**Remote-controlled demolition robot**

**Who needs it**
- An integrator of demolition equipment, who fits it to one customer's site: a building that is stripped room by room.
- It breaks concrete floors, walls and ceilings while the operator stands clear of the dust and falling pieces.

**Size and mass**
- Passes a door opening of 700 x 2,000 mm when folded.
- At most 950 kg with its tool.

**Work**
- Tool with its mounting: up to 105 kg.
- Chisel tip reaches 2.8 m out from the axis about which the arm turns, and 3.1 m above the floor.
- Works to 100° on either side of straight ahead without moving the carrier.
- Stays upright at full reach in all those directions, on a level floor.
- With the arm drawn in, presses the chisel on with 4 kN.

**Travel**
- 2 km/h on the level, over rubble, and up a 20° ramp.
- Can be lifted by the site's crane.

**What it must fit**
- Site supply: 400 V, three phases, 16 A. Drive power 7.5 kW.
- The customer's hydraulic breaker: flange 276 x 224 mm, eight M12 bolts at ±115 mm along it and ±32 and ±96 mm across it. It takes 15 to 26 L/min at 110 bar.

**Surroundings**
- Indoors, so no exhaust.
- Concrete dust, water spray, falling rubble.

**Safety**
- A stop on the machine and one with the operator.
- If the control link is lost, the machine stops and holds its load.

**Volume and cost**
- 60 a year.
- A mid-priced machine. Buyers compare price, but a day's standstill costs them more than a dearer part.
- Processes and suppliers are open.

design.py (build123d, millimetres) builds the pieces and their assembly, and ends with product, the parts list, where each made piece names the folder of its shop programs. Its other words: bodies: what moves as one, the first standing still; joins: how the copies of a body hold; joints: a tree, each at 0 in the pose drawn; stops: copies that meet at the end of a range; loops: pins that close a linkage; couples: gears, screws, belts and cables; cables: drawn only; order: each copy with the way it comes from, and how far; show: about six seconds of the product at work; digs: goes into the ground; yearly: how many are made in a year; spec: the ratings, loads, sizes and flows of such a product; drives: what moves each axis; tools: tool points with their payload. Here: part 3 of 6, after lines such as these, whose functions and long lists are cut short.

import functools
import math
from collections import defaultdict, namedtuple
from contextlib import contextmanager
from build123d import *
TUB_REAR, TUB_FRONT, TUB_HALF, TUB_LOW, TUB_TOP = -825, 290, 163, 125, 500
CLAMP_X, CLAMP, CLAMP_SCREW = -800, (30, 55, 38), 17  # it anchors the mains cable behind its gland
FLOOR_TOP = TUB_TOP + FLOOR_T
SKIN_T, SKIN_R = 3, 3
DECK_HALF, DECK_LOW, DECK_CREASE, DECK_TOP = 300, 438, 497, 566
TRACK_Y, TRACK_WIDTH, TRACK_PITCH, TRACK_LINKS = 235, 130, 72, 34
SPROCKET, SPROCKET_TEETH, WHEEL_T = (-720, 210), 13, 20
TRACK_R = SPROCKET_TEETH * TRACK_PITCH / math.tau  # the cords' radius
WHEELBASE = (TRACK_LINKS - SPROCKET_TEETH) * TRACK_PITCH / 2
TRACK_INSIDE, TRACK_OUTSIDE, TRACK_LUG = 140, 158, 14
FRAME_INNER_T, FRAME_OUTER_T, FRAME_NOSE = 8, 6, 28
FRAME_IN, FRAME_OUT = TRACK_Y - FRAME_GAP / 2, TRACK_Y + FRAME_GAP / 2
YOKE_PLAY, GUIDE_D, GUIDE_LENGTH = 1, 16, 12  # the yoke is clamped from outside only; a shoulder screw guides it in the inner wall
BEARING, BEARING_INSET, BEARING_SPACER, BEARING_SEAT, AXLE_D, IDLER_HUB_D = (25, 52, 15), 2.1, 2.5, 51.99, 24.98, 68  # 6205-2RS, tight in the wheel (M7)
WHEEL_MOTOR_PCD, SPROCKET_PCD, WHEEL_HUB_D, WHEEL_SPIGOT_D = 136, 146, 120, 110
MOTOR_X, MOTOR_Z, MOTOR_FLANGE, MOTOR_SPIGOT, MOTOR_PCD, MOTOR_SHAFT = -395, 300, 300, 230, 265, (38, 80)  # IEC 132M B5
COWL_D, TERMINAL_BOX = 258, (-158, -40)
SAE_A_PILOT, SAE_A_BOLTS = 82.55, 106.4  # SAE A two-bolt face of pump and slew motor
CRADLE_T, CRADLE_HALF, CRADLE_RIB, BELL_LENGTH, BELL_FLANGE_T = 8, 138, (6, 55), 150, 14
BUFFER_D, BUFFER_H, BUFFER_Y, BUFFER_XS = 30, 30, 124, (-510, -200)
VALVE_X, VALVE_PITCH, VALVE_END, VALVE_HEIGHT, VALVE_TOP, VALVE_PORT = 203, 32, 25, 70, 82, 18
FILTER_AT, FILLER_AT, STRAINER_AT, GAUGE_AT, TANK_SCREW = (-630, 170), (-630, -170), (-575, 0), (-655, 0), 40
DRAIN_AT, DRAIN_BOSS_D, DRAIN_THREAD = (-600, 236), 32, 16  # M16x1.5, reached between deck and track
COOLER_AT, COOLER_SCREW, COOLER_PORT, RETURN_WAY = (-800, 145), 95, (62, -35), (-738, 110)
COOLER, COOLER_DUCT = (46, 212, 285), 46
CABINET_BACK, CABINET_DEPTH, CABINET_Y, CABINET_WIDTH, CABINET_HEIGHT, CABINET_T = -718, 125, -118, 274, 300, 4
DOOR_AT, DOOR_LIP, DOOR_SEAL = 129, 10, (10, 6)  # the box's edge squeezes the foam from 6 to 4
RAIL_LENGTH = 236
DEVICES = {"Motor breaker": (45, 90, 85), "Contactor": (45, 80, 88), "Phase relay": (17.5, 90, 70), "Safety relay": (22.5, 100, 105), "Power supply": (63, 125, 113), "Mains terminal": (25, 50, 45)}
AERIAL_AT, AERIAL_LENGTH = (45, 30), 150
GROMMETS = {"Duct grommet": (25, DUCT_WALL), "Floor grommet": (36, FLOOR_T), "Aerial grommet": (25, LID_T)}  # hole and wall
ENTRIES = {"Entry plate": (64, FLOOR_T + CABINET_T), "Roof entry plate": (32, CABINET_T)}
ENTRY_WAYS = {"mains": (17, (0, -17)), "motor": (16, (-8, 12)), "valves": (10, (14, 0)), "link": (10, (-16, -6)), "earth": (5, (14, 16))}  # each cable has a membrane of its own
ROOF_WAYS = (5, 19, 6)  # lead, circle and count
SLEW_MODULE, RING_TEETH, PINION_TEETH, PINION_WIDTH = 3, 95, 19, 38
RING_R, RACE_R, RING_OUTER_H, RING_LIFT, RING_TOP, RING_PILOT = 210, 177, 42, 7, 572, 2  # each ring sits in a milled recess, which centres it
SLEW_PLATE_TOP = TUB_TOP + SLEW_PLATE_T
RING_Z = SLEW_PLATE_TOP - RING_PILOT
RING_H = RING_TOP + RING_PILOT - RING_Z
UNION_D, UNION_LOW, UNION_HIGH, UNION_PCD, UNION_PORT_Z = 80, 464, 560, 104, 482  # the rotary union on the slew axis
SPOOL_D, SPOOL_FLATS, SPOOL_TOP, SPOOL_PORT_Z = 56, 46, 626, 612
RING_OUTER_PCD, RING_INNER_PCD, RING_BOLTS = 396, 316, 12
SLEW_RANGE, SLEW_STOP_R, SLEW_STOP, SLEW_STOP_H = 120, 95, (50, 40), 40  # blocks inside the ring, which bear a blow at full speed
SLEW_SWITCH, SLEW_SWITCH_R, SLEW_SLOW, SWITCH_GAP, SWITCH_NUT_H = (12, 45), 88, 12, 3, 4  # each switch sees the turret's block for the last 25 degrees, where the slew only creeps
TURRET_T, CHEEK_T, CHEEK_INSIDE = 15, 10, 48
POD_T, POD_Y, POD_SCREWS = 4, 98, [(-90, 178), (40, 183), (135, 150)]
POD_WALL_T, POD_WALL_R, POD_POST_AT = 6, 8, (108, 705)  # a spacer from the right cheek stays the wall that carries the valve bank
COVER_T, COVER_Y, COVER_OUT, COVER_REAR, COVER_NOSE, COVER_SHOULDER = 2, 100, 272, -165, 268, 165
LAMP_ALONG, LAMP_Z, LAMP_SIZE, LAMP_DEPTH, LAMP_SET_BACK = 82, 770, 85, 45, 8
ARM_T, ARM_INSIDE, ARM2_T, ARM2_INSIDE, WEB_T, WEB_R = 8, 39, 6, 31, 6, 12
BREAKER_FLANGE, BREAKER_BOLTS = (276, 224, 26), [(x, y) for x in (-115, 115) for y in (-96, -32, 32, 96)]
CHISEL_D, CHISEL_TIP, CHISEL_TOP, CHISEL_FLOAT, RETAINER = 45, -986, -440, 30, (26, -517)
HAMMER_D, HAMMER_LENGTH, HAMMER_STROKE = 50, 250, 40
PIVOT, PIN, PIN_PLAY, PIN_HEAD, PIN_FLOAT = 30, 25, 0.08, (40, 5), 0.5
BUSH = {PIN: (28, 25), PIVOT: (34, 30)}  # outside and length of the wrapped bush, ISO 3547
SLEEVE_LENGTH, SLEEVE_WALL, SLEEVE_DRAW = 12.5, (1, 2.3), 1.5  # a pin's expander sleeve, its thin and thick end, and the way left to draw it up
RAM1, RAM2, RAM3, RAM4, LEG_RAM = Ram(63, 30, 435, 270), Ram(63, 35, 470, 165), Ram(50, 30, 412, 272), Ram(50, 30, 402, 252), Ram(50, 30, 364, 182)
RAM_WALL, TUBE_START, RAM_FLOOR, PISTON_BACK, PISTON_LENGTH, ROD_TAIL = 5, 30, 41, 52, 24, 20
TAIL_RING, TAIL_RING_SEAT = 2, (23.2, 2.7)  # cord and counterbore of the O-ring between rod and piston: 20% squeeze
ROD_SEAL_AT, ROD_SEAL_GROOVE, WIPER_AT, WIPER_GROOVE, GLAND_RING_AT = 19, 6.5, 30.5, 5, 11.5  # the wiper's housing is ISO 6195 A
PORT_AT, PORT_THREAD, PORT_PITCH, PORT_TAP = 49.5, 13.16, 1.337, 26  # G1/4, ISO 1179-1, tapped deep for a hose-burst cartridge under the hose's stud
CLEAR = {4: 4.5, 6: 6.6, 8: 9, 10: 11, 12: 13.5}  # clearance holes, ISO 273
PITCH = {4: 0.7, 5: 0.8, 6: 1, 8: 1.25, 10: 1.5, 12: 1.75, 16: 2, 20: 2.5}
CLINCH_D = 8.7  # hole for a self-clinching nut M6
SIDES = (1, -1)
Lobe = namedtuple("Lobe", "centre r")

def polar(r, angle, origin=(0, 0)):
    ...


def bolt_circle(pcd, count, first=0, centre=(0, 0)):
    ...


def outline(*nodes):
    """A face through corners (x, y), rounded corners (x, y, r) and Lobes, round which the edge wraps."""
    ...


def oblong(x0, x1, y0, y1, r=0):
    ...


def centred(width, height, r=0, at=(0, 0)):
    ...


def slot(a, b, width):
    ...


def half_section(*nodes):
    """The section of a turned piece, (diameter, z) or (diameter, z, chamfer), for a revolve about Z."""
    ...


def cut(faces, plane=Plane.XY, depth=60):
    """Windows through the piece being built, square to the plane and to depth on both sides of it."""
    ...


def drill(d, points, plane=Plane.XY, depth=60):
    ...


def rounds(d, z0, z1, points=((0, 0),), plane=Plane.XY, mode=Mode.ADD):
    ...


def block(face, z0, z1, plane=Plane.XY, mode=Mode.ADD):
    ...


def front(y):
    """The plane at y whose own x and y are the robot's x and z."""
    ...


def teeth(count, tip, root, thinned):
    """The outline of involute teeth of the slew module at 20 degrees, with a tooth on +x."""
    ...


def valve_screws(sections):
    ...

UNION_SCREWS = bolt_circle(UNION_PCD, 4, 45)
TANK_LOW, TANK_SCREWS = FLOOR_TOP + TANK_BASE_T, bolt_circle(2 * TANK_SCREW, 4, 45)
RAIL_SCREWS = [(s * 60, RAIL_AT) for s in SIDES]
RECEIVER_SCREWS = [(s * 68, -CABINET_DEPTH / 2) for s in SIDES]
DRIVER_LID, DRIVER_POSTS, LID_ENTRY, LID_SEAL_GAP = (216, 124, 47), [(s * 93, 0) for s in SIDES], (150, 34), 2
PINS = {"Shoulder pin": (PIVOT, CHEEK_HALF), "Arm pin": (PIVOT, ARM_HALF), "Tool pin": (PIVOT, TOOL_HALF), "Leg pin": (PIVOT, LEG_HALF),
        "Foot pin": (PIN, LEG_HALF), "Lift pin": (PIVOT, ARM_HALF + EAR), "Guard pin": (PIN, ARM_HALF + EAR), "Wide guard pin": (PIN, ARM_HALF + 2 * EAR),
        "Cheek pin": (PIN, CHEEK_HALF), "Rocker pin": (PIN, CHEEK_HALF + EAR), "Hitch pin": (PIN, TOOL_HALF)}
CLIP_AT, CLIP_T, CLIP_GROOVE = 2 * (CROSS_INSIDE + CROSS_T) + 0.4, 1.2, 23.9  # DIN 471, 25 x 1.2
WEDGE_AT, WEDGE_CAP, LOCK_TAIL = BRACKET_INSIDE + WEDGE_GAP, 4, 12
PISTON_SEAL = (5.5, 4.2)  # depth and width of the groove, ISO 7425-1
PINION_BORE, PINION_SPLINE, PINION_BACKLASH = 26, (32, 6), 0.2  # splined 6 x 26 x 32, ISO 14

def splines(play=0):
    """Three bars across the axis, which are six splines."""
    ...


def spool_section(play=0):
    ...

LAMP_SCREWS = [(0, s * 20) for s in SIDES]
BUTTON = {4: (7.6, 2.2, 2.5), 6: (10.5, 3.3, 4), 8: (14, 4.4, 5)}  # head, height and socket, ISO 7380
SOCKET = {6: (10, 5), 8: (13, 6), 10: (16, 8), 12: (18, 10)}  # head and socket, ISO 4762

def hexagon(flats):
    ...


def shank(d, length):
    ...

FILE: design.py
def make_cap_screw(d, length):
    head, socket = SOCKET[d]
    with BuildPart() as screw:
        revolve(half_section((0, 0), (head, 0), (head, d, d / 12), (0, d)), Axis.Z)
        block(hexagon(socket), d / 2, d, mode=Mode.SUBTRACT)
        add(shank(d, length))
    return screw.part


def make_button_screw(d, length):
    head, height, socket = BUTTON[d]
    with BuildPart() as screw:
        revolve(Plane.XZ * outline((0, 0), (head / 2, 0), (head / 2, height * 0.2), (head * 0.36, height, height), (0, height)), Axis.Z)
        block(hexagon(socket), height * 0.35, height, mode=Mode.SUBTRACT)
        add(shank(d, length))
    return screw.part


def make_nut(d, flats, height, collar=0):
    with BuildPart() as nut:
        extrude(hexagon(flats), height)
        if collar:  # it holds the nylon ring
            rounds(flats - 1, height, height + collar)
        drill(d, [(0, 0)])
    return nut.part


def make_standoff(d, flats, height, stud):
    with BuildPart() as post:
        extrude(hexagon(flats), height)
        rounds(d, -stud, 0)
        rounds(d, height - min(2.5 * d, height - 1), height, mode=Mode.SUBTRACT)
    return post.part


def make_ring(inside, outside_d, height):
    with BuildPart() as ring:
        revolve(half_section((inside, 0), (outside_d, 0), (outside_d, height), (inside, height)), Axis.Z)
    return ring.part


SEAL_SQUEEZE = 0.7  # a side: seals are drawn free


def make_rod_seal(d):
    lip = d - 2 * SEAL_SQUEEZE
    with BuildPart() as seal:
        revolve(half_section((lip, 0), (d + 2, 0), (d + 4, 3), (d + 6, 0), (d + 8, 0), (d + 8, 6), (d, 6), (lip, 4)), Axis.Z)
    return seal.part


def make_piston_seal(d):
    depth, crown = PISTON_SEAL[0], d + 2 * SEAL_SQUEEZE
    with BuildPart() as seal:
        revolve(half_section((d - 2 * depth, 0), (crown, 0, 0.7), (crown, 4, 0.7), (d - 2 * depth, 4)), Axis.Z)
    return seal.part


def make_grommet(hole, wall):
    with BuildPart() as grommet:
        revolve(half_section((hole - 3, -2, 0.8), (hole + 4, -2, 0.8), (hole + 4, 0), (hole, 0), (hole, wall), (hole + 4, wall), (hole + 4, wall + 2, 0.8), (hole - 3, wall + 2, 0.8)), Axis.Z)
    return grommet.part


def make_o_ring(inside, cord):
    with BuildPart() as ring:
        Torus((inside + cord) / 2, cord / 2)
    return ring.part


def make_circlip():
    with BuildPart() as clip:
        rounds(30, 0, CLIP_T)
        block(centred(12, 7, 2, (0, 13)), 0, CLIP_T)
        drill(CLIP_GROOVE, [(0, 0)])
        drill(2, [(s * 3.5, 14) for s in SIDES])
        cut([oblong(-1, 1, 0, 20)])
    return clip.part


GREASE_NIPPLE_D = 8  # thread, major diameter
GREASE_NIPPLE_DEEP = 5.5  # length of the thread
GREASE_NIPPLE_AF = 9  # hexagon, across flats
GREASE_NIPPLE_BODY = 3  # height of the hexagon
GREASE_NIPPLE_ANGLE = 0  # the head's lean from the thread's axis
GREASE_NIPPLE_Z = 3  # height at which the head's axis leaves the thread's
GREASE_NIPPLE_OUT = 0  # along the head's axis to its foot
GREASE_NIPPLE_HEAD = 6.5  # diameter of the head's bead, which the coupler grips


def make_grease_nipple_nipple():
    lean = math.radians(GREASE_NIPPLE_ANGLE)
    along = (math.sin(lean), 0, math.cos(lean))
    with BuildPart() as nipple:
        Cylinder(GREASE_NIPPLE_D / 2, GREASE_NIPPLE_DEEP, align=(Align.CENTER, Align.CENTER, Align.MAX))
        chamfer(nipple.edges().group_by(Axis.Z)[0], 0.6)
        with BuildSketch():
            RegularPolygon(GREASE_NIPPLE_AF / 2, 6, major_radius=False, rotation=30)  # a flat faces +x
        extrude(amount=GREASE_NIPPLE_BODY)
        with BuildSketch(Plane(origin=(0, 0, GREASE_NIPPLE_Z), x_dir=(along[2], 0, -along[0]), z_dir=(0, -1, 0))):  # half the head
            f = GREASE_NIPPLE_OUT
            Polygon((0, 0), (3, 0), (3, f), (2.45, f + 1.4), (2.45, f + 2.8), (GREASE_NIPPLE_HEAD / 2, f + 3.8), (GREASE_NIPPLE_HEAD / 2, f + 4.9), (1.6, f + 7.5), (0, f + 7.5), align=None)
        revolve(axis=Axis((0, 0, GREASE_NIPPLE_Z), along))
        with Locations(Plane(origin=(0, 0, GREASE_NIPPLE_Z), x_dir=(along[2], 0, -along[0]), z_dir=along).offset(GREASE_NIPPLE_OUT + 7.5)):
            Cylinder(1, 1, mode=Mode.SUBTRACT)
            with Locations((0, 0, -0.9)):
                Sphere(0.9)  # the ball that closes it
        with Locations((0, 0, -GREASE_NIPPLE_DEEP)):
            Cylinder(1.25, GREASE_NIPPLE_DEEP + GREASE_NIPPLE_Z, align=(Align.CENTER, Align.CENTER, Align.MIN), mode=Mode.SUBTRACT)
    return nipple.part


ELBOW_NIPPLE_D = 8  # thread, major diameter
ELBOW_NIPPLE_DEEP = 5.5  # length of the thread
ELBOW_NIPPLE_AF = 9  # hexagon, across flats
ELBOW_NIPPLE_BODY = 12.5  # height of the hexagon
ELBOW_NIPPLE_ANGLE = 90  # the head's lean from the thread's axis
ELBOW_NIPPLE_Z = 8.0  # height at which the head's axis leaves the thread's
ELBOW_NIPPLE_OUT = 4.5  # along the head's axis to its foot
ELBOW_NIPPLE_HEAD = 6.5  # diameter of the head's bead, which the coupler grips


def make_elbow_nipple_nipple():
    lean = math.radians(ELBOW_NIPPLE_ANGLE)
    along = (math.sin(lean), 0, math.cos(lean))
    with BuildPart() as nipple:
        Cylinder(ELBOW_NIPPLE_D / 2, ELBOW_NIPPLE_DEEP, align=(Align.CENTER, Align.CENTER, Align.MAX))
        chamfer(nipple.edges().group_by(Axis.Z)[0], 0.6)
        with BuildSketch():
            RegularPolygon(ELBOW_NIPPLE_AF / 2, 6, major_radius=False, rotation=30)  # a flat faces +x
        extrude(amount=ELBOW_NIPPLE_BODY)
        with BuildSketch(Plane(origin=(0, 0, ELBOW_NIPPLE_Z), x_dir=(along[2], 0, -along[0]), z_dir=(0, -1, 0))):  # half the head
            f = ELBOW_NIPPLE_OUT
            Polygon((0, 0), (3, 0), (3, f), (2.45, f + 1.4), (2.45, f + 2.8), (ELBOW_NIPPLE_HEAD / 2, f + 3.8), (ELBOW_NIPPLE_HEAD / 2, f + 4.9), (1.6, f + 7.5), (0, f + 7.5), align=None)
        revolve(axis=Axis((0, 0, ELBOW_NIPPLE_Z), along))
        with Locations(Plane(origin=(0, 0, ELBOW_NIPPLE_Z), x_dir=(along[2], 0, -along[0]), z_dir=along).offset(ELBOW_NIPPLE_OUT + 7.5)):
            Cylinder(1, 1, mode=Mode.SUBTRACT)
            with Locations((0, 0, -0.9)):
                Sphere(0.9)  # the ball that closes it
        with Locations((0, 0, -ELBOW_NIPPLE_DEEP)):
            Cylinder(1.25, ELBOW_NIPPLE_DEEP + ELBOW_NIPPLE_Z, align=(Align.CENTER, Align.CENTER, Align.MIN), mode=Mode.SUBTRACT)
    return nipple.part


def make_buffer():
    with BuildPart() as buffer:
        rounds(BUFFER_D, 0, BUFFER_H)
        for z in (0, BUFFER_H - 11):
            rounds(8, z, z + 11, mode=Mode.SUBTRACT)
    return buffer.part


STUD_THREAD, STUD_HEX, STUD_TAIL, BURST_LENGTH = 12, 7, 22, 13


def make_hose_stud():
    with BuildPart() as fitting:
        rounds(PORT_THREAD, -STUD_THREAD, 0)
        block(hexagon(19), 0, STUD_HEX)
        rounds(12, STUD_HEX, STUD_TAIL)
        drill(6, [(0, 0)])
    return fitting.part


def make_burst_valve():
    """Its disc and spring aren't drawn"""
    return make_ring(6, PORT_THREAD, BURST_LENGTH)


def make_wiper(d):
    with BuildPart() as wiper:
        revolve(half_section((d + 1, 0), (d + 8, 0), (d + 8, WIPER_GROOVE), (d + 5, WIPER_GROOVE), (d + 1, 8), (d - 0.6, 8), (d + 1, 4)), Axis.Z)
    return wiper.part


def make_sleeve(d):
    thin, stout = SLEEVE_WALL
    with BuildPart() as sleeve:
        revolve(half_section((d - 2 * thin, -SLEEVE_LENGTH), (d, -SLEEVE_LENGTH, 0.3), (d, 0), (d - 2 * stout, 0)), Axis.Z)
        cut([oblong(0, d, -0.75, 0.75)])
    return sleeve.part


R_CLIP_D = 2.5  # wire diameter
R_CLIP_L = 45  # length overall
R_CLIP_PIN = LOCK_TAIL  # diameter of the pin that it sits on


def make_r_clip_clip():
    grip = (R_CLIP_PIN + R_CLIP_D) / 2 + 0.05  # the wire's middle, round the pin
    loop, bend = 2.4 * R_CLIP_D, 2 * R_CLIP_D
    # the bends before and behind the pin have their centres at (-x, y) and (x, y); the loop's is at (back, loop)
    y = 3.2 * R_CLIP_D
    x = math.sqrt((grip + bend) ** 2 - y ** 2)
    back = -x - math.sqrt((bend + loop) ** 2 - (y - loop) ** 2)
    f, g = loop / (loop + bend), grip / (grip + bend)
    tip = R_CLIP_L + back - loop - R_CLIP_D / 2
    with BuildPart() as clip:
        with BuildLine() as wire:
            Line((tip, 0), (back, 0))
            a = TangentArc((back, 0), (back + f * (-x - back), loop + f * (y - loop)), tangent=(-1, 0))
            b = TangentArc(a @ 1, (-g * x, g * y), tangent=a % 1)
            c = TangentArc(b @ 1, (g * x, g * y), tangent=b % 1)
            TangentArc(c @ 1, (x + 0.77 * bend, y - 0.64 * bend), tangent=c % 1)  # the lip
        with BuildSketch(Plane((tip, 0, 0), z_dir=(-1, 0, 0))):
            Circle(R_CLIP_D / 2)
        sweep(path=wire.line)
        chamfer(clip.faces().filter_by(Plane.YZ).sort_by(Axis.X)[-1].edges(), 0.2 * R_CLIP_D)
    return clip.part


def make_guide_screw():
    with BuildPart() as screw:
        revolve(half_section((0, 0), (GUIDE_D, 0), (GUIDE_D, GUIDE_LENGTH), (24, GUIDE_LENGTH), (24, GUIDE_LENGTH + 11, 1), (0, GUIDE_LENGTH + 11)), Axis.Z)
        block(hexagon(8), GUIDE_LENGTH + 5, GUIDE_LENGTH + 11, mode=Mode.SUBTRACT)
        add(shank(12, 18))
    return screw.part


def make_drain_plug():
    with BuildPart() as plug:
        rounds(22, 0, 3)
        block(hexagon(17), 3, 10)
        add(shank(DRAIN_THREAD, 10))
    return plug.part

def make_cable_clamp():
    """Its two halves are drawn shut on the cable, as one piece"""
    with BuildPart() as clamp:
        extrude(centred(*CLAMP[:2], 4), CLAMP[2])
        drill(ENTRY_WAYS["mains"][0], [(0, CLAMP[2] / 2)], Plane.YZ)
        drill(CLEAR[8], [(0, s * CLAMP_SCREW) for s in SIDES])
    return clamp.part


def make_entry_plate(hole, wall, ways):
    with BuildPart() as plate:
        revolve(half_section((0, -2), (hole + 6, -2, 0.8), (hole + 6, 0), (hole, 0), (hole, wall), (hole + 4, wall), (hole + 4, wall + 2, 0.8), (0, wall + 2)), Axis.Z)
        for d, p in ways:
            drill(d, [p])
    return plate.part


ROOF_LEADS = [(ROOF_WAYS[0], p) for p in bolt_circle(*ROOF_WAYS[1:])]
STOP_PLUG_H, STOP_PLUG_TAIL = 34, 28


def make_stop_socket():
    with BuildPart() as socket:
        rounds(16, -8, 0)
        block(hexagon(19), 0, 4)
        rounds(12, 4, 14)
    return socket.part


def make_socket_cap():
    with BuildPart() as cap:
        rounds(15, 5, 17)
        rounds(12, 5, 14, mode=Mode.SUBTRACT)
    return cap.part


def make_stop_plug():
    with BuildPart() as plug:
        rounds(15, 5, STOP_PLUG_H + 6)
        rounds(11, 0, STOP_PLUG_TAIL, [(0, STOP_PLUG_H)], Plane.YZ)
        rounds(12, 5, 14, mode=Mode.SUBTRACT)
    return plug.part


def make_switch_handle():
    """Its neck takes the breaker's shaft."""
    with BuildPart() as handle:
        extrude(centred(56, 56, 6), 8)
        rounds(44, 8, 20)
        block(slot((0, -20), (0, 20), 12), 20, 34)
        rounds(EMERGENCY_STOP_D, -13, 0)
        block(centred(6.2, 6.2), -13, 0, mode=Mode.SUBTRACT)
    return handle.part


def make_bush(d):
    """Its back is 0.045 over the H7 seat."""
    return make_ring(d, BUSH[d][0] + 0.045, BUSH[d][1])


def make_clinch_nut():
    with BuildPart() as nut:
        revolve(half_section((6, -0.9), (CLINCH_D, -0.9), (CLINCH_D, 0), (11, 0), (11, 4), (6, 4)), Axis.Z)
    return nut.part


def make_lock_washer():
    return make_ring(8.7, 13.5, LOCK_WASHER_T)


LOCK_WASHER_T, LUG_T, LUG_LENGTH = 2.5, 1, 24


def make_earth_lug():
    with BuildPart() as lug:
        block(outline(Lobe((0, 0), 5.5), (14, -2.5), (14, 2.5)), 0, LUG_T)
        rounds(6, 12, LUG_LENGTH, [(0, 3)], Plane.YZ)
        drill(6.4, [(0, 0)])
    return lug.part


# ================================================================ bought units
def on_track(s):
    """The place at s along the cords from the sprocket's rear, z pointing outward."""
    arc = math.pi * TRACK_R
    s = (s + arc / 2) % (TRACK_LINKS * TRACK_PITCH)
    half, s = divmod(s, arc + WHEELBASE)
    angle = 270 - 180 * half - math.degrees(min(s, arc) / TRACK_R)
    x, z = polar(max(s - arc, 0), angle - 90, (WHEELBASE * half, 0))
    return Plane((x, 0, z), (polar(1, angle - 90)[0], 0, polar(1, angle - 90)[1]), (polar(1, angle)[0], 0, polar(1, angle)[1]))


def make_track():
    half, top = TRACK_WIDTH / 2, TRACK_OUTSIDE + TRACK_LUG
    lug = outline((-22, TRACK_OUTSIDE - 4), (22, TRACK_OUTSIDE - 4), (14, top), (-14, top))
    horn = outline((-13, TRACK_INSIDE + 2), (13, TRACK_INSIDE + 2), (7, TRACK_INSIDE - 18), (-7, TRACK_INSIDE - 18))
    cores = [on_track((k + 0.5) * TRACK_PITCH) for k in range(TRACK_LINKS)]
    with BuildPart() as track:
        block(slot((0, 0), (WHEELBASE, 0), 2 * TRACK_OUTSIDE), -half, half, Plane.XZ)
        cut([slot((0, 0), (WHEELBASE, 0), 2 * TRACK_INSIDE)], Plane.XZ, TRACK_WIDTH)
        add([Solid.extrude(core * (front(y0) * face), core.y_dir * (y1 - y0)) for core in cores for face, y0, y1 in ((lug, -half, half), (horn, 12, 21), (horn, -21, -12))])
        add([Solid.extrude(on_track(k * TRACK_PITCH).offset(TRACK_INSIDE - 6) * centred(34, WHEEL_T + 3), on_track(k * TRACK_PITCH).z_dir * 30) for k in range(TRACK_LINKS)], mode=Mode.SUBTRACT)
    return track.part


HUB_FACE, WHEEL_PORT = TRACK_Y - WHEEL_T / 2 - FRAME_IN, (16, 78)  # from the motor's flange to the sprocket's seat, and to its ports
BRAKE_PORT, BRAKE_PORT_D, BRAKED_SECTIONS = 56, 12, (2, 4, 6)  # release ports of the motors' brakes, and the valves that feed them


def make_wheel_motor_case():
    with BuildPart() as case:
        revolve(half_section((0, -100), (100, -100, 4), (100, -FRAME_INNER_T), (WHEEL_SPIGOT_D, -FRAME_INNER_T), (WHEEL_SPIGOT_D, 0), (156, 0), (156, 14), (80, 14), (80, 77), (0, 77)), Axis.Z)
        drill(10, bolt_circle(WHEEL_MOTOR_PCD, 4, 45), depth=15)
        rounds(19, 42, 60, [(x, -WHEEL_PORT[1]) for x in (-WHEEL_PORT[0], WHEEL_PORT[0])], Plane.XZ, Mode.SUBTRACT)
        rounds(BRAKE_PORT_D, 44, 60, [(0, -BRAKE_PORT)], Plane.XZ, Mode.SUBTRACT)
    return case.part


def make_wheel_motor_hub():
    with BuildPart() as hub:
        revolve(half_section((80.2, HUB_FACE - 12.8), (168, HUB_FACE - 12.8), (168, HUB_FACE), (WHEEL_HUB_D, HUB_FACE), (WHEEL_HUB_D, 90, 4), (96, 90), (92, 96), (0, 96), (0, 77.2), (80.2, 77.2)), Axis.Z)
        drill(10, bolt_circle(SPROCKET_PCD, 6), depth=HUB_FACE + 1)
        add([Solid.extrude(Plane.XY.offset(96) * Pos(*p) * hexagon(10), (0, 0, 4)) for p in bolt_circle(64, 4)])
    return hub.part


def make_motor_housing():
    """Flange face on z = 0, shaft toward +z, terminal box toward +y."""
    with BuildPart() as housing:
        with BuildSketch(Plane.XY.offset(-322)):
            Circle(114)
            with PolarLocations(116, 36):
                Rectangle(26, 4.6)
        extrude(amount=259)
        revolve(half_section((0, -94), (248, -94), (248, -63), (MOTOR_SPIGOT, -63), (MOTOR_SPIGOT, -14), (MOTOR_FLANGE, -14), (MOTOR_FLANGE, 0), (MOTOR_SPIGOT, 0), (MOTOR_SPIGOT, 4), (0, 4)), Axis.Z)
        block(oblong(-59, 59, 103, 188, 4), *TERMINAL_BOX)
        drill(15, bolt_circle(MOTOR_PCD, 4, 45), depth=14)
        drill(MOTOR_SHAFT[0] + 0.2, [(0, 0)], depth=400)
    return housing.part


def make_motor_cowl():
    with BuildPart() as cowl:
        revolve(half_section((0, -425), (COWL_D, -425, 10), (COWL_D, -322), (243, -322), (243, -422, 6), (0, -422)), Axis.Z)
        cut([centred(16, 16, 0, (22 * i, 22 * j)) for i in range(-4, 5) for j in range(-4, 5) if 1 < math.hypot(i, j) < 4.3], Plane.XY.offset(-425), 4)
    return cowl.part


def make_motor_shaft():
    d, length = MOTOR_SHAFT
    with BuildPart() as shaft:
        rounds(d, -399, length)
        block(oblong(-5, 5, 0, 22), 5, length - 5)
        rounds(52, -394, -353)
        add([Solid.extrude(Plane.XY.offset(-394) * Rot(0, 0, 360 * k / 7) * oblong(20, 93, -1.5, 1.5), (0, 0, 41)) for k in range(7)])
    return shaft.part


def make_bell_housing():
    with BuildPart() as bell:
        revolve(half_section((218, 5), (MOTOR_SPIGOT + 0.05, 5), (MOTOR_SPIGOT + 0.05, 0, 0.5), (MOTOR_FLANGE - 6, 0), (MOTOR_FLANGE - 6, BELL_FLANGE_T), (232, BELL_FLANGE_T), (150, BELL_LENGTH), (SAE_A_PILOT + 0.05, BELL_LENGTH),
                             (SAE_A_PILOT + 0.05, BELL_LENGTH - 14), (146, BELL_LENGTH - 14), (218, 14)), Axis.Z)
        drill(CLEAR[12], bolt_circle(MOTOR_PCD, 4, 45), depth=14)
        drill(10, bolt_circle(SAE_A_BOLTS, 2), Plane.XY.offset(BELL_LENGTH), 14)
    return bell.part


PUMP_SHAFT, JAW, SUCTION_ELBOW = (19.05, 45), 22, (50, -210)


def jaws(first):
    return [outline((0, 0), polar(60, first + 90 * k - 11.25), polar(60, first + 90 * k + 11.25)) for k in range(4)]


def make_coupling_hub(bore, key, length):
    with BuildPart() as hub:
        for jaw in jaws(0):
            block(jaw, 0, JAW)
        rounds(80, 0, JAW, mode=Mode.INTERSECT)
        drill(42, [(0, 0)])
        rounds(80, -length, 0)
        drill(bore - 0.04, [(0, 0)])  # a light press on its shaft
        cut([oblong(-key / 2, key / 2, 0, bore / 2 + 3.3)])
    return hub.part


def make_coupling_spider():
    with BuildPart() as spider:
        rounds(78, 0, JAW + 2)
        for jaw in jaws(0) + jaws(45):
            add(Solid.extrude(jaw.cut(Face(Wire.make_circle(21))).face(), (0, 0, JAW + 2)), mode=Mode.SUBTRACT)
        drill(30, [(0, 0)])
    return spider.part


def sae_flange():
    return outline(Lobe((-SAE_A_BOLTS / 2, 0), 13), Lobe((0, -1), 47), Lobe((SAE_A_BOLTS / 2, 0), 13), Lobe((0, 1), 47))


def make_pump_case():
    """Mounting face on z = 0, shaft toward +z, regulator and suction elbow toward +y."""
    with BuildPart() as case:
        block(sae_flange(), -13, 0)
        rounds(SAE_A_PILOT, 0, 6)
        rounds(84, -45, -13)
        block(centred(84, 130, 22), -180, -45)
        block(centred(46, 36, 4, (0, 80)), -175, -115)
        rounds(32, SUCTION_ELBOW[1], -180, [(0, 30)])
        rounds(38, 10, SUCTION_ELBOW[0], [(SUCTION_ELBOW[1], 0)], Plane.ZX)
        rounds(24, -194, -180, [(0, -30)])
        drill(CLEAR[10], bolt_circle(SAE_A_BOLTS, 2), depth=14)
        rounds(PUMP_SHAFT[0] + 0.15, -150, 6, mode=Mode.SUBTRACT)
    return case.part


def make_pump_shaft():
    with BuildPart() as shaft:
        rounds(PUMP_SHAFT[0], -149.8, PUMP_SHAFT[1])
        block(oblong(-2.38, 2.38, 0, PUMP_SHAFT[0] / 2 + 2.2), 18, PUMP_SHAFT[1] - 2)
    return shaft.part


SLEW_SHAFT_END, SLEW_PORT = RING_Z + RING_LIFT - 1 + PINION_WIDTH - TUB_TOP, (-55, 22, 58)


def make_slew_motor_case():
    with BuildPart() as case:
        block(sae_flange(), -16, 0)
        rounds(SAE_A_PILOT, 0, 6)
        rounds(84, -60, -16)
        block(centred(92, 84, 20), -175, -60)
        block(oblong(-34, 34, 30, SLEW_PORT[2], 3), -110, -40)  # its relief valves and ports
        rounds(BRAKE_PORT_D, -SLEW_PORT[2], 4 - SLEW_PORT[2], [(0, SLEW_PORT[0])], Plane.XZ, Mode.SUBTRACT)
        drill(12, bolt_circle(SAE_A_BOLTS, 2), depth=17)
        rounds(36.2, -100, 6, mode=Mode.SUBTRACT)
    return case.part


def make_slew_motor_shaft():
    with BuildPart() as shaft:
        rounds(36, -99.8, SLEW_SHAFT_END - PINION_WIDTH)
        rounds(PINION_BORE, 0, SLEW_SHAFT_END - 0.5)
        for bar in splines(0.04):
            block(bar, 0, SLEW_SHAFT_END - 0.5)
        rounds(10, SLEW_SHAFT_END - 22, SLEW_SHAFT_END, mode=Mode.SUBTRACT)
    return shaft.part


UNION_PORTS, SPOOL_PORTS, UNION_SOCKET = (-48, 50, -98), (8, 45, -29), -135  # headings of pressure, load signal and return, and of the slip ring's socket


def radial(angle, z):
    return Plane((0, 0, z), z_dir=(*polar(1, angle), 0))


def make_union_housing():
    with BuildPart() as housing:
        rounds(UNION_D, UNION_LOW, UNION_HIGH)
        rounds(UNION_PCD + 20, SLEW_PLATE_TOP, SLEW_PLATE_TOP + 10)
        drill(SPOOL_D + 0.1, [(0, 0)], depth=SPOOL_TOP)
        drill(CLEAR[8], UNION_SCREWS, depth=SPOOL_TOP)
        for angle in (*UNION_PORTS, UNION_SOCKET):
            rounds(17, UNION_D / 2 - 6, UNION_D / 2, plane=radial(angle, UNION_PORT_Z), mode=Mode.SUBTRACT)
    return housing.part


def make_union_spool():
    """The turret's cable starts at the socket in its top."""
    with BuildPart() as spool:
        rounds(SPOOL_D + 12, UNION_LOW - 5, UNION_LOW - 0.2)  # its retaining plate
        rounds(SPOOL_D, UNION_LOW - 0.2, UNION_HIGH + 0.2)
        rounds(SPOOL_D + 12, UNION_HIGH + 0.2, UNION_HIGH + 6)
        block(spool_section(), UNION_HIGH, SPOOL_TOP)
        rounds(16, SPOOL_TOP - 12, SPOOL_TOP, mode=Mode.SUBTRACT)
        for angle in SPOOL_PORTS:
            rounds(17, SPOOL_D / 2 - 5, SPOOL_D / 2, plane=radial(angle, SPOOL_PORT_Z), mode=Mode.SUBTRACT)
    return spool.part


SLEW_SWITCH_Z = RING_TOP - SLEW_STOP_H - SWITCH_GAP - SLEW_SWITCH[1]


def make_slew_switch():
    """It senses at the top; its lead leaves at the bottom."""
    with BuildPart() as switch:
        revolve(half_section((0, 0), (SLEW_SWITCH[0], 0, 0.6), (*SLEW_SWITCH, 0.6), (0, SLEW_SWITCH[1])), Axis.Z)
    return switch.part


RACE_Z, BALL_D = 24, 14


def make_outer_ring():
    with BuildPart() as ring:
        revolve(half_section((2 * RACE_R + 0.2, 0), (2 * RING_R, 0, 1), (2 * RING_R, RING_OUTER_H, 1), (2 * RACE_R + 0.2, RING_OUTER_H)), Axis.Z)
        with Locations((0, 0, RACE_Z)):
            Torus(RACE_R, BALL_D / 2)  # the row of balls
        drill(CLEAR[12], bolt_circle(RING_OUTER_PCD, RING_BOLTS, 15))
    return ring.part


def make_inner_ring():
    r = SLEW_MODULE * RING_TEETH / 2
    with BuildPart() as ring:
        rounds(2 * RACE_R - 0.2, RING_LIFT, RING_H)
        cut([teeth(RING_TEETH, r + 1.25 * SLEW_MODULE, r - 0.9 * SLEW_MODULE, -PINION_BACKLASH)])
        rounds(2 * r + 10, RING_LIFT + PINION_WIDTH, RING_H, mode=Mode.SUBTRACT)
        with Locations((0, 0, RACE_Z)):
            Torus(RACE_R, BALL_D / 2 + 0.1, mode=Mode.SUBTRACT)
        rounds(12, RING_H - 26, RING_H, bolt_circle(RING_INNER_PCD, RING_BOLTS), mode=Mode.SUBTRACT)
    return ring.part


def valve_stations(sections):
    return [(k - (sections - 1) / 2) * VALVE_PITCH for k in range(sections)]


def valve_ports(sections):
    """The working ports, between the pump and tank ports of the two end plates."""
    end = (sections * VALVE_PITCH + VALVE_END) / 2
    return [-end, *valve_stations(sections), end]


def make_valve_bank(sections, braked=()):
    """Sections in a row along x, a coil at each end of each spool, the working ports on top."""
    end = sections * VALVE_PITCH / 2
    with BuildPart() as bank:
        block(centred(2 * (end + VALVE_END), 78, 3), 0, VALVE_HEIGHT - 3)
        add([Solid.extrude(centred(VALVE_PITCH - 2, 80, 2, (x, 0)), (0, 0, VALVE_HEIGHT)) for x in valve_stations(sections)])
        rounds(29, -78, 78, [(x, 36) for x in valve_stations(sections)], Plane.XZ)
        rounds(16, VALVE_HEIGHT - 5, VALVE_TOP, [(x, s * VALVE_PORT) for x in valve_ports(sections) for s in SIDES])
        rounds(BRAKE_PORT_D, VALVE_HEIGHT - 5, VALVE_TOP, [(valve_ports(sections)[k], 0) for k in (0, *braked, -1)])  # load signal and brake release
        rounds(8, 0, 16, valve_screws(sections), mode=Mode.SUBTRACT)
    return bank.part


def make_tank_fitting(head, height, bowl, element=58):
    """A filter, filler, strainer or float switch: a flange on z = 0, its head outside, its element in the tank."""
    with BuildPart() as fitting:
        rounds(2 * TANK_SCREW + 18, 0, 5)
        revolve(half_section((0, -bowl), (element, -bowl, 4), (element, 0), (head, 0), (head, height, 5), (0, height)), Axis.Z)
        drill(CLEAR[6], TANK_SCREWS, depth=6)
    return fitting.part


SUCTION_OUTLET = (-36, 44)


def make_strainer():
    """Its ball valve shuts the tank off, and its outlet points to the rear."""
    with BuildPart() as fitting:
        add(make_tank_fitting(44, 66, 55))
        rounds(38, SUCTION_OUTLET[0], 0, [(0, SUCTION_OUTLET[1])], Plane.YZ)
        block(oblong(-6, 6, 18, 48), 40, 46)  # the valve's lever
    return fitting.part


def make_cable_gland():
    with BuildPart() as fitting:
        revolve(half_section((18, -9), (25, -9), (25, 0), (28, 0), (28, 30, 3), (18, 30)), Axis.Z)
        block(hexagon(30), 0, 8)
        drill(18, [(0, 0)])
    return fitting.part


def make_oil_cooler():
    """Its core faces -x; the fan sits on its other side."""
    depth, width, height = COOLER
    with BuildPart() as cooler:
        block(centred(depth, width, 4), 0, height)
        cut([oblong(y - 2.5, y + 2.5, 40, height - 30) for y in range(-90, 91, 12)], Plane.YZ, 30)
        rounds(190, depth / 2, depth / 2 + 40, [(0, 150)], Plane.YZ)
        rounds(180, depth / 2, depth / 2 + 36, [(0, 150)], Plane.YZ, Mode.SUBTRACT)
        rounds(70, depth / 2, depth / 2 + 40, [(0, 150)], Plane.YZ)
        cut([Pos(0, 150) * Rot(0, 0, 90 * k) * oblong(6, 60, 38, 62) for k in range(4)], Plane.YZ.offset(depth / 2 + 38), 3)
        rounds(22, depth / 2, depth / 2 + 12, [(80, height - 15)], Plane.YZ)
        block(oblong(depth / 2 - 2, COOLER_PORT[0] + 14, COOLER_PORT[1] - 14, COOLER_PORT[1] + 14, 4), 28, 52)
        rounds(6, 0, 14, [(0, s * COOLER_SCREW) for s in SIDES], mode=Mode.SUBTRACT)
    return cooler.part


def make_din_rail():
    """TS 35 x 7.5, EN 60715."""
    with BuildPart() as rail:
        block(outline(*[(s * y, z) for s in SIDES for y, z in [(13.5, 0), (13.5, 6.5), (17.5, 6.5), (17.5, 7.5), (12.5, 7.5), (12.5, 1)][::s]]), -RAIL_LENGTH / 2, RAIL_LENGTH / 2, Plane.YZ)
        drill(CLEAR[4], [(x, 0) for x, _ in RAIL_SCREWS], depth=2)
    return rail.part


def make_rail_device(width, height, depth):
    with BuildPart() as device:
        block(outline(*[(s * y, z) for s in SIDES for y, z in [(height / 2, 4), (height / 2, depth * 0.7), (height * 0.28, depth * 0.7), (height * 0.28, depth)][::s]]), 0, width, Plane.YZ)
        block(outline(*[(s * y, z) for s in SIDES for y, z in [(16.9, 4), (16.9, 6.5), (17.5, 6.5), (17.5, 7.5)][::s]]), 0, width, Plane.YZ, Mode.SUBTRACT)
    return device.part


def make_motor_breaker():
    width, _, depth = DEVICES["Motor breaker"]
    with BuildPart() as breaker:
        add(make_rail_device(*DEVICES["Motor breaker"]))
        block(centred(6, 6, 0, (width / 2, 0)), depth, DOOR_AT - CABINET_T - 2)  # its shaft reaches the handle on the door
    return breaker.part


def make_receiver():
    with BuildPart() as receiver:
        block(centred(152, 40, 6), 0, 4)
        block(centred(120, 90, 8), 0, 36)
        rounds(14, 36, AERIAL_LENGTH, [AERIAL_AT])
        drill(CLEAR[6], [(x, 0) for x, _ in RECEIVER_SCREWS], depth=5)
    return receiver.part


EMERGENCY_STOP_D = 22  # threaded body in the hole
EMERGENCY_STOP_COLLAR = 29.5  # collar diameter
EMERGENCY_STOP_COLLAR_H = 11  # collar height
EMERGENCY_STOP_HEAD = 40  # mushroom head diameter
EMERGENCY_STOP_HEAD_H = 19  # head height
EMERGENCY_STOP_RISE = 39  # head's top above the panel, without a key
EMERGENCY_STOP_TRAVEL = 5  # travel to the latch
EMERGENCY_STOP_KEY_D = 0  # lock barrel in the head, 0 for twist release
EMERGENCY_STOP_PANEL = 2  # panel thickness that it is drawn for
EMERGENCY_STOP_MAX_PANEL = 5  # thickest panel
EMERGENCY_STOP_NUT = 29  # fixing ring diameter
EMERGENCY_STOP_NUT_H = 6  # fixing ring height
EMERGENCY_STOP_DEEP = 47  # depth behind the panel's front, without solder tabs
EMERGENCY_STOP_BLOCK_W = 10  # width of one contact block
EMERGENCY_STOP_BLOCK_L = 38  # length of the contact blocks
EMERGENCY_STOP_BLOCKS = 2  # contact blocks side by side
EMERGENCY_STOP_SCREW = 5.5  # head of a terminal screw, turned from behind (0: solder tabs)
EMERGENCY_STOP_TERM_W = 0  # solder tab's width (0: screw terminals)
EMERGENCY_STOP_TERM_T = 0  # solder tab's thickness
EMERGENCY_STOP_TERM_L = 0  # solder tab's length


def make_emergency_stop_body():
    with BuildPart() as body:
        Cylinder(EMERGENCY_STOP_COLLAR / 2, EMERGENCY_STOP_COLLAR_H, align=(Align.CENTER, Align.CENTER, Align.MIN))
        fillet(body.edges().group_by(Axis.Z)[-1], 1.2)
        Cylinder(EMERGENCY_STOP_D / 2, EMERGENCY_STOP_MAX_PANEL + EMERGENCY_STOP_NUT_H + 2, rotation=(180, 0, 0), align=(Align.CENTER, Align.CENTER, Align.MIN))
        with Locations((0, 0, EMERGENCY_STOP_COLLAR_H)):
            Cylinder(0.41 * EMERGENCY_STOP_D + 0.15, 2 * EMERGENCY_STOP_TRAVEL + 2, mode=Mode.SUBTRACT)  # the head's stem slides here
    return body.part


def make_emergency_stop_head():
    with BuildPart() as head:
        with Locations((0, 0, EMERGENCY_STOP_RISE - EMERGENCY_STOP_HEAD_H / 2)):
            Cylinder(EMERGENCY_STOP_HEAD / 2, EMERGENCY_STOP_HEAD_H)
        fillet(head.edges().group_by(Axis.Z)[-1], 0.5 * EMERGENCY_STOP_HEAD_H)
        fillet(head.edges().group_by(Axis.Z)[0], 1.5)
        with Locations((0, 0, EMERGENCY_STOP_COLLAR_H - 0.8)):
            Cylinder(0.41 * EMERGENCY_STOP_D, EMERGENCY_STOP_RISE - EMERGENCY_STOP_COLLAR_H - 2, align=(Align.CENTER, Align.CENTER, Align.MIN))
        if EMERGENCY_STOP_KEY_D:
            with Locations((0, 0, EMERGENCY_STOP_RISE - 1)):
                Cylinder(EMERGENCY_STOP_KEY_D / 2, 5, align=(Align.CENTER, Align.CENTER, Align.MIN))
            with Locations((0, 0, EMERGENCY_STOP_RISE + 4)):
                Box(2, 0.55 * EMERGENCY_STOP_KEY_D, 6, mode=Mode.SUBTRACT)  # keyway
        else:
            with BuildSketch(Plane.XY.offset(EMERGENCY_STOP_RISE)):  # arrows that show the way to turn
                for a in (0, 120, 240):
                    SlotArc(CenterArc((0, 0), 0.19 * EMERGENCY_STOP_HEAD, a, 60), 0.035 * EMERGENCY_STOP_HEAD)
                    with Locations(Location((0.19 * EMERGENCY_STOP_HEAD * math.cos(math.radians(a)), 0.19 * EMERGENCY_STOP_HEAD * math.sin(math.radians(a)), 0), (0, 0, a + 30))):
                        RegularPolygon(0.07 * EMERGENCY_STOP_HEAD, 3)
            extrude(amount=-0.7, mode=Mode.SUBTRACT)
    return head.part


def make_emergency_stop_nut():
    with BuildPart() as nut:
        with Locations((0, 0, -EMERGENCY_STOP_PANEL - EMERGENCY_STOP_NUT_H / 2)):
            Cylinder(EMERGENCY_STOP_NUT / 2, EMERGENCY_STOP_NUT_H)
            with PolarLocations(EMERGENCY_STOP_NUT / 2, 12):
                Cylinder(0.05 * EMERGENCY_STOP_NUT, EMERGENCY_STOP_NUT_H, mode=Mode.SUBTRACT)
            Cylinder(EMERGENCY_STOP_D / 2, EMERGENCY_STOP_NUT_H, mode=Mode.SUBTRACT)
    return nut.part


def make_emergency_stop_contacts():
    top = -EMERGENCY_STOP_MAX_PANEL - EMERGENCY_STOP_NUT_H - 2
    with BuildPart() as contacts:
        with Locations((0, 0, top - 3)):
            Box(EMERGENCY_STOP_COLLAR, EMERGENCY_STOP_COLLAR, 6)  # coupling on the body's end
        fillet(contacts.edges().filter_by(Axis.Z), 2)
        with Locations((0, 0, (top - 6 - EMERGENCY_STOP_DEEP) / 2)):
            with GridLocations(EMERGENCY_STOP_BLOCK_W, 0, EMERGENCY_STOP_BLOCKS, 1):
                Box(EMERGENCY_STOP_BLOCK_W - 0.3, EMERGENCY_STOP_BLOCK_L, EMERGENCY_STOP_DEEP + top - 6)
        if EMERGENCY_STOP_SCREW:
            with GridLocations(EMERGENCY_STOP_BLOCK_W, EMERGENCY_STOP_BLOCK_L, EMERGENCY_STOP_BLOCKS, 2):
                with Locations((0, 0, 8 - EMERGENCY_STOP_DEEP)):
                    Box(4.5, 12, 4.5, mode=Mode.SUBTRACT)  # the wire goes in at the block's end
            with GridLocations(EMERGENCY_STOP_BLOCK_W, EMERGENCY_STOP_BLOCK_L - 10, EMERGENCY_STOP_BLOCKS, 2):
                with Locations((0, 0, -EMERGENCY_STOP_DEEP)):
                    Cylinder(EMERGENCY_STOP_SCREW / 2 + 0.5, 6, mode=Mode.SUBTRACT)
                with Locations((0, 0, 2.2 - EMERGENCY_STOP_DEEP)):
                    Cylinder(EMERGENCY_STOP_SCREW / 2, 2.4)  # terminal screw, sunk
                with Locations((0, 0, 1 - EMERGENCY_STOP_DEEP)):
                    Box(EMERGENCY_STOP_SCREW, 1, 1.6, mode=Mode.SUBTRACT)
        else:
            with Locations((0, 0, -EMERGENCY_STOP_DEEP - EMERGENCY_STOP_TERM_L / 2)):
                with GridLocations(EMERGENCY_STOP_BLOCK_W, EMERGENCY_STOP_BLOCK_L - 1.6 * EMERGENCY_STOP_TERM_W, EMERGENCY_STOP_BLOCKS, 2):
                    Box(EMERGENCY_STOP_TERM_W, EMERGENCY_STOP_TERM_T, EMERGENCY_STOP_TERM_L)
    return contacts.part


def make_lamp():
    with BuildPart() as lamp:
        block(centred(LAMP_SIZE, LAMP_SIZE, 12), -22, 0)
        block(centred(LAMP_SIZE - 20, LAMP_SIZE - 20, 10), -LAMP_DEPTH, -22)
        rounds(18, -4, 0, [(24 * i, 24 * j) for i in (-1, 0, 1) for j in (-1, 0, 1)], mode=Mode.SUBTRACT)
        rounds(6, -LAMP_DEPTH, 12 - LAMP_DEPTH, LAMP_SCREWS, mode=Mode.SUBTRACT)
    return lamp.part


COUPLER_TAIL, COUPLER_LENGTH = 62, 200


def make_quick_coupler():
    with BuildPart() as coupler:
        revolve(half_section((0, -COUPLER_TAIL), (20, -COUPLER_TAIL, 1), (20, -ARM_T), (22, -ARM_T), (22, 0), (26, 0), (26, 40), (22, 40), (22, 62), (32, 62, 2), (32, 130, 2), (22, 130), (22, 165),
                             (27, 165), (27, COUPLER_LENGTH, 2), (0, COUPLER_LENGTH)), Axis.Z)
        for z in (0, 150):
            block(hexagon(27), z, z + 14)
    return coupler.part


def make_dust_cap():
    """Its ring lies round a coupler, along z; the cap hangs on the strap."""
    with BuildPart() as cap:
        rounds(31, 0, 3)
        block(oblong(-95, -13, -2, 2), 0, 3)
        rounds(40, -12, 14, [(-110, 0)])
        rounds(33, -12, 10, [(-110, 0)], mode=Mode.SUBTRACT)
        drill(21.3, [(0, 0)])  # stretched on a 22 mm neck
    return cap.part


# the breaker's body: z, rear, front, half width and corner radius of its sections
BREAKER_NECK = [(-26, -98, 100, 92, 40), (-38, -90, 92, 70, 32), (-58, -84, 87, 59, 26), (-90, -82, 86, 56, 24)]
BREAKER_SHAFT = [(-90, -82, 86, 56, 24), (-180, -78, 83, 56, 24), (-260, -68, 74, 55, 20), (-350, -58, 64, 53, 14), (-480, -48, 58, 52, 10)]
BREAKER_HEAD, BREAKER_HEAD_HALF, BREAKER_PORT = [(68, -478, 8), (72, -620, 10), (-52, -620, 10), (-54, -578, 30), (-90, -532, 14), (-90, -478, 10)], 62, (-24, 73, -114)
BREAKER_NOSE, BREAKER_NOSE_HALF = [(70, -102), (120, -140, 14), (70, -186)], 22  # the rounded rib on its front
BREAKER_SCALLOP, PLUG_D, PLUG_LENGTH = (174, 0, -310, 110), 16, 10  # middle and radius of the hollow in its front
BREAKER_PLUGS = [Plane((x, s * 87, -143), (1, 0, 0), (0, s, 0)) for x in (-66, 8) for s in SIDES]
ACCUMULATOR = (-162, 156, -92)  # its height, diameter and seat
ACCUMULATOR_BOLTS, ACCUMULATOR_SEAT = bolt_circle(ACCUMULATOR[1] - 24, 10), Plane((ACCUMULATOR[2], 0, ACCUMULATOR[0]), (0, 0, 1), (-1, 0, 0))


def make_breaker_body():
    length, width, thick = BREAKER_FLANGE
    with BuildPart() as body:
        block(centred(length, width, 10), -thick, 0)
        for rows in (BREAKER_NECK, BREAKER_SHAFT):
            loft([Plane.XY.offset(z) * oblong(x0, x1, -half, half, r) for z, x0, x1, half, r in rows])
        head = Solid.extrude(front(-BREAKER_HEAD_HALF) * outline(*BREAKER_HEAD), (0, 2 * BREAKER_HEAD_HALF, 0))
        add(head.fillet(6, head.faces().filter_by(Axis.Y).edges()))
        block(outline((-88, BREAKER_PORT[2], 12), (88, BREAKER_PORT[2], 12), (88, -165, 20), (45, -215), (-45, -215), (-88, -165, 20)), -86, 28, Plane.YZ)  # the port lugs
        block(outline(*BREAKER_NOSE), -BREAKER_NOSE_HALF, BREAKER_NOSE_HALF, Plane.XZ)
        rounds(ACCUMULATOR[1], ACCUMULATOR[2], -60, [(0, ACCUMULATOR[0])], Plane.YZ)
        for s in SIDES:
            rounds(29, BREAKER_PORT[2], BREAKER_PORT[2] + 34, [(BREAKER_PORT[0], s * BREAKER_PORT[1])])
            rounds(ELBOW_THREAD, BREAKER_PORT[2] + 20, BREAKER_PORT[2] + 34, [(BREAKER_PORT[0], s * BREAKER_PORT[1])], mode=Mode.SUBTRACT)
        for seat in BREAKER_PLUGS:
            rounds(PLUG_D, -PLUG_LENGTH, 5, plane=seat, mode=Mode.SUBTRACT)
        with Locations(BREAKER_SCALLOP[:3]):
            Sphere(BREAKER_SCALLOP[3], mode=Mode.SUBTRACT)
        drill(CLEAR[12], BREAKER_BOLTS, depth=thick)
        drill(8, ACCUMULATOR_BOLTS, ACCUMULATOR_SEAT, 18)
        rounds(70, -620, -560, mode=Mode.SUBTRACT)
        drill(10, [(-70, -502)], Plane.XZ, 70)
        drill(18, [(s * RETAINER[0], RETAINER[1]) for s in SIDES], Plane.YZ, 100)
        rounds(HAMMER_D + 0.1, CHISEL_TOP, CHISEL_TOP + CHISEL_FLOAT + HAMMER_LENGTH + HAMMER_STROKE, mode=Mode.SUBTRACT)
        rounds(CHISEL_D + 0.4, -620, CHISEL_TOP, mode=Mode.SUBTRACT)
    return body.part


def make_breaker_plug():
    with BuildPart() as plug:
        add(shank(PLUG_D, PLUG_LENGTH))
        block(hexagon(8), -6, 0, mode=Mode.SUBTRACT)
    return plug.part


def make_accumulator():
    d = ACCUMULATOR[1]
    with BuildPart() as dome:
        revolve(Plane.XZ * outline((0, 0), (d / 2, 0), (d / 2, 20, 3), (d / 2 - 24, 20), (d / 2 - 36, 46, 22), (0, 46)), Axis.Z)
        drill(CLEAR[8], ACCUMULATOR_BOLTS)
    return dome.part


ELBOW_THREAD, ELBOW_PITCH, ELBOW_LENGTH, ELBOW_TAIL = 20.96, 1.814, 52, Plane((0, 0, 14)).rotated((0, 72, 0))  # G1/2


def make_hose_elbow():
    with BuildPart() as elbow:
        rounds(ELBOW_THREAD, -8, 0)
        block(hexagon(24), 0, 7)
        with Locations((0, 0, 14)):
            Sphere(10.5)
        rounds(19, 0, ELBOW_LENGTH, plane=ELBOW_TAIL)
        block(hexagon(24), 24, 38, ELBOW_TAIL)
    return elbow.part


def make_wear_bush():
    with BuildPart() as bush:
        revolve(half_section((CHISEL_D + 0.4, 60), (70, 60), (70, 0), (86, 0), (86, -34, 4), (CHISEL_D + 0.4, -34)), Axis.Z)
    return bush.part


def make_retainer_pin():
    with BuildPart() as part:
        rounds(18, -84, 67)
    return part.part


def make_chisel():
    with BuildPart() as chisel:
        revolve(half_section((0, CHISEL_TOP), (CHISEL_D, CHISEL_TOP, 2), (CHISEL_D, CHISEL_TIP + 68), (6, CHISEL_TIP), (0, CHISEL_TIP)), Axis.Z)
        cut([slot((s * RETAINER[0], RETAINER[1]), (s * RETAINER[0], RETAINER[1] - CHISEL_FLOAT), 18.1) for s in SIDES], Plane.YZ)
    return chisel.part


def make_hammer_piston():
    with BuildPart() as part:
        revolve(half_section((0, 0), (HAMMER_D - 10, 0, 2), (HAMMER_D - 10, 40), (HAMMER_D, 40), (HAMMER_D, HAMMER_LENGTH, 2), (0, HAMMER_LENGTH)), Axis.Z)
    return part.part


# ================================================================ the list of pieces
S355, S235, DC01, C45, CRMO, DUCTILE = "structural steel S355", "mild steel S235", "steel DC01", "steel C45", "alloy steel 42CrMo4", "ductile iron"
BLACK, RED, GREY, YELLOW, ZINC = "#17181a paint", "#e2391f paint", "#b9b7b0 paint", "#f6d012 paint", "zinc steel"
PIECES = {}


def made(material, finish, *names):
    PIECES.update({name: {"folder": name.lower().replace(" ", "_"), "material": material, "finish": finish} for name in names})


def bought(name, sold_as, material, finish, grams, *threads, **more):
    PIECES[name] = {"bought": sold_as, "material": material, "finish": finish, "grams": grams, **({"threads": [t for group in threads for t in group]} if threads else {}), **more}


def thread(male, d, z0, z1, points=((0, 0),), pitch=None):
    return [{"male": male, "d": d, "pitch": pitch or PITCH[d], "from": [*p, z0], "to": [*p, z1]} for p in points]


made(S235, BLACK, "Tub side left", "Tub side right", "Tub floor", "Tub cover", "Belly cover", "Nose plate", "Track pad", "Motor pad", "Rear floor", "Floor side", "Cooler duct", "Cradle plate", "Cradle rail", "Cradle rib", "Front deck left", "Front deck right", "Rear deck",
     "Hood base", "Hood front", "Rear hatch", "Tank shell", "Tank end", "Tank base", "Tank flange", "Drain boss", "Track frame left", "Track frame right", "Track end plate", "Side cover left", "Side cover right", "Service cover left",
     "Service cover right", "Grille", "Leg left", "Leg right", "Leg web", "Leg guard", "Leg guard side", "Leg stay", "Pod floor", "Skirt left", "Skirt right", "Pod wall left", "Pod wall right", "Lamp post", "Nose tab", "Base stay", "Rod stay",
     "Lift stay", "Belly stay", "Lift base guard", "Lift rod guard", "Belly base guard", "Belly rod guard", "Top base guard", "Top rod guard", "Base yoke", "Rod yoke")
made(S355, BLACK, "Tub front", "Tub rear", "Slew stop", "Slew plate", "Track inner wall", "Tension plate", "Yoke arm", "Yoke back", "Idler disc", "Idler hub", "Outrigger duct", "Outrigger flange", "Lashing eye", "Inner cross plate", "Outer cross plate",
     "Foot plate", "Foot lug", "Turret base", "Turret cheek", "Narrow eye", "Middle eye", "Wide eye", "Tube one", "Tube two", "Tube three", "Tube four", "Leg tube", "Large base", "Small base", "Port boss",
     "Large narrow eye", "Large middle eye", "Large wide eye", "Pivot collar", "Pin collar", "Wide boss")
made(S355, RED, "Arm one side", "Arm two side", "Arm three side", "Arm three doubler", "Middle boss", "Rocker boss", "Lift collar", "Tall collar", "Rocker", "Rocker tie", "Push bar", "Link eye", "Hose loop", "Coupler bracket",
     "Shield rib", "Coupler shield", "Arm one front", "Arm one back", "Arm two top", "Arm two bottom", "Arm three top", "Arm three bottom")
made(S355, GREY, "Hitch cheek", "Hitch tie", "Rear trunnion", "Front trunnion", "Bracket cheek", "Bracket base", "Lock seat")
made(DC01, RED, "Hood top", "Hood side", "Well cheek", "Well floor", "Cover wall left", "Cover wall right", "Cover roof left", "Cover roof right", "Cover ledge")
made(DC01, GREY, "Cabinet", "Cabinet door", "Driver lid")
made("wear steel 450 HB", BLACK, "Sprocket")
made(C45, BLACK, "Roller")
made(C45, "chrome", "Rod one", "Rod two", "Rod three", "Rod four", "Leg rod")
made(CRMO, "zinc steel", *PINS, "Clip pin", "Lock pin", "Lock wedge", "Roller axle", "Idler axle")
made("free-cutting steel 11SMnPb30", ZINC, "Pin washer")
made(DUCTILE, "blackened steel", "Gland one", "Large gland", "Small gland")
made(DUCTILE, "cast iron", "Large piston", "Small piston")
made("case-hardening steel 16MnCr5", "steel", "Slew pinion")
made("rubber NR", "#3a3630 rubber", "Foot pad")
made("foam", "black rubber", "Baffle")  # closed-cell NBR, which bears oil
made("FR4", "green plastic", "Driver board")
for red, black in (("Arm pivot collar", "Pivot collar"), ("Arm pin collar", "Pin collar"), ("Arm boss", "Wide boss")):
    PIECES[red] = {**PIECES[black], "finish": RED}
PIECES["Lifting bar"] = {**PIECES["Rocker tie"], "finish": BLACK}

BOLTS = {"Bolt": "ISO4017", "Cap screw": "ISO4762", "Button screw": "ISO7380"}
PIECES.update({"Nut M12": {"bought": "ISO7040 M12"}, "Lock nut": {"bought": "ISO4035 M16"}, "Piston nut": {"bought": "ISO4035 M20x1.5"}, "Clinch nut": {"bought": "CLINCH M6"},
               "Bearing inner": {"bought": "BEARING 6205"}, "Bearing outer": {"bought": "BEARING 6205"},
               "Tail ring": {"bought": f"ORING {ROD_TAIL}x{TAIL_RING}", "material": "rubber NBR"}})
bought("Lock washer", "wedge-locking washer pair M8, 8.7 x 13.5 x 2.5", "steel", ZINC, 2)

bought("Earth lug", "crimped ring terminal M6 for 4 mm2", "copper", "tin", 2)
bought("Bearing spacer", f"spacer ring {BEARING[0]} x 32 x {BEARING_SPACER}, DIN 988", "steel", "steel", 6)
bought("Guide screw", f"shoulder screw ISO 7379, {GUIDE_D} x {GUIDE_LENGTH}, M12", "steel", "blackened steel", 68, thread(True, 12, -18, 0))
bought("R-clip", "R-clip 2.5 mm, for 9 to 13 mm pin, DIN11024, zinc-plated", "spring steel", ZINC, 4.1, flexible=True)
for d, (d_out, length) in BUSH.items():
    bought(f"Bush {d}", f"wrapped bronze bush with grease pockets, ISO 3547, {d} x {d_out} x {length}", "phosphor bronze", "bronze", round(length * (d_out ** 2 - d ** 2) * 0.0069))
    bought(f"Sleeve {d}", f"slit taper sleeve for a {d} mm expanding pin", CRMO, ZINC, round(d / 2))
bought("Dry bush", f"maintenance-free wrapped bush, steel with a PTFE lining, ISO 3547, {PIN} x {BUSH[PIN][0]} x {BUSH[PIN][1]}", "steel", "tin", 24)
for ram in (RAM2, RAM3):
    bought(f"Rod seal {ram.rod}", f"U-cup rod seal {ram.rod} x {ram.rod + 8} x 6, 90 shore, 250 bar", "rubber NBR", "blue", 3)
    bought(f"Wiper {ram.rod}", f"rod wiper seal {ram.rod} x {ram.rod + 8} x {WIPER_GROOVE} / 8, ISO 6195 A", "rubber NBR", "black rubber", 2)
    bought(f"Piston seal {ram.bore}", f"double-acting piston seal {ram.bore} x {ram.bore - 11} x 4.2, ISO 7425-1", "rubber NBR", "orange", 4)
    PIECES[f"Gland ring {ram.bore}"] = {"bought": f"ORING {ram.bore - 5}x3", "material": "rubber NBR"}
bought("Circlip", "shaft circlip DIN 471 25 x 1.2, groove 23.9 x 1.3", "spring steel", "blackened spring steel", 2, flexible=True)
bought("Grease nipple", "grease nipple M8x1, DIN 71412 A, straight", ZINC, ZINC, 4.4, thread(True, 8, -5.5, 0, pitch=1))
bought("Elbow nipple", "grease nipple M8x1, DIN 71412 C, 90 degrees", ZINC, ZINC, 9.1, thread(True, 8, -5.5, 0, pitch=1))
bought("Hose stud", "straight stud G1/4 for DN6 hose, ISO 1179-2, with its seal, 315 bar", "steel", ZINC, 28, thread(True, PORT_THREAD, -STUD_THREAD, 0, pitch=PORT_PITCH))
bought("Burst valve", "hose-burst valve cartridge G1/4, 25 L/min, 350 bar", "steel", "steel", 9, thread(True, PORT_THREAD, 0, BURST_LENGTH, pitch=PORT_PITCH))
bought("Buffer", "rubber buffer 30 x 30, tapped M8 at both ends", "rubber NR", "black rubber", 45, thread(False, 8, 0, 11), thread(False, 8, BUFFER_H, BUFFER_H - 11))
STANDOFFS = {"Deck post": (8, 17, DECK_TOP - SKIN_T - SLEW_PLATE_TOP, 12), "Floor post": (8, 17, DECK_TOP - SKIN_T - FLOOR_TOP, 12),
             "Door post": (6, 10, DOOR_AT - CABINET_T, 9), "Board post": (4, 7, 10, 4), "Lid post": (4, 7, DRIVER_LID[2] - COVER_T, 4),
             "Pod post": (8, 17, POD_Y - POD_WALL_T - CHEEK_INSIDE - CHEEK_T, 9)}
for name, (d, flats, height, stud) in STANDOFFS.items():
    bought(name, f"hexagon spacer M{d} x {height}, male and female", "steel", ZINC, round(flats ** 2 * height * 0.006), thread(True, d, -stud, 0), thread(False, d, height, height - min(2.5 * d, height - 1)))
for name, (hole, wall) in GROMMETS.items():
    bought(name, f"rubber grommet for a {hole} mm hole, {wall} mm panel", "rubber NBR", "black rubber", round(hole * (wall + 9) / 170))
for name, (hole, wall) in ENTRIES.items():
    bought(name, f"membrane cable entry grommet for 6 cables, {hole} mm hole, IP65", "rubber NBR", "black rubber", round(hole ** 2 * (wall + 4) / 1400))
bought("Door seal", f"self-adhesive foam gasket {DOOR_SEAL[0]} x {DOOR_SEAL[1]}, closed cell", "EPDM foam", "black rubber", 10)
bought("Lid seal", "self-adhesive foam gasket 8 x 3 with a slit cable entry block, closed cell", "EPDM foam", "black rubber", 9)
bought("Track", "rubber track belt 130 x 72 x 34, steel cords and cores", "rubber NR", "#1d1d1d rubber", 11500)
WHEEL_MOTOR = "hydraulic orbital wheel motor 200 cm3 with spring brake and its release port, 360 N m, 60 rpm"
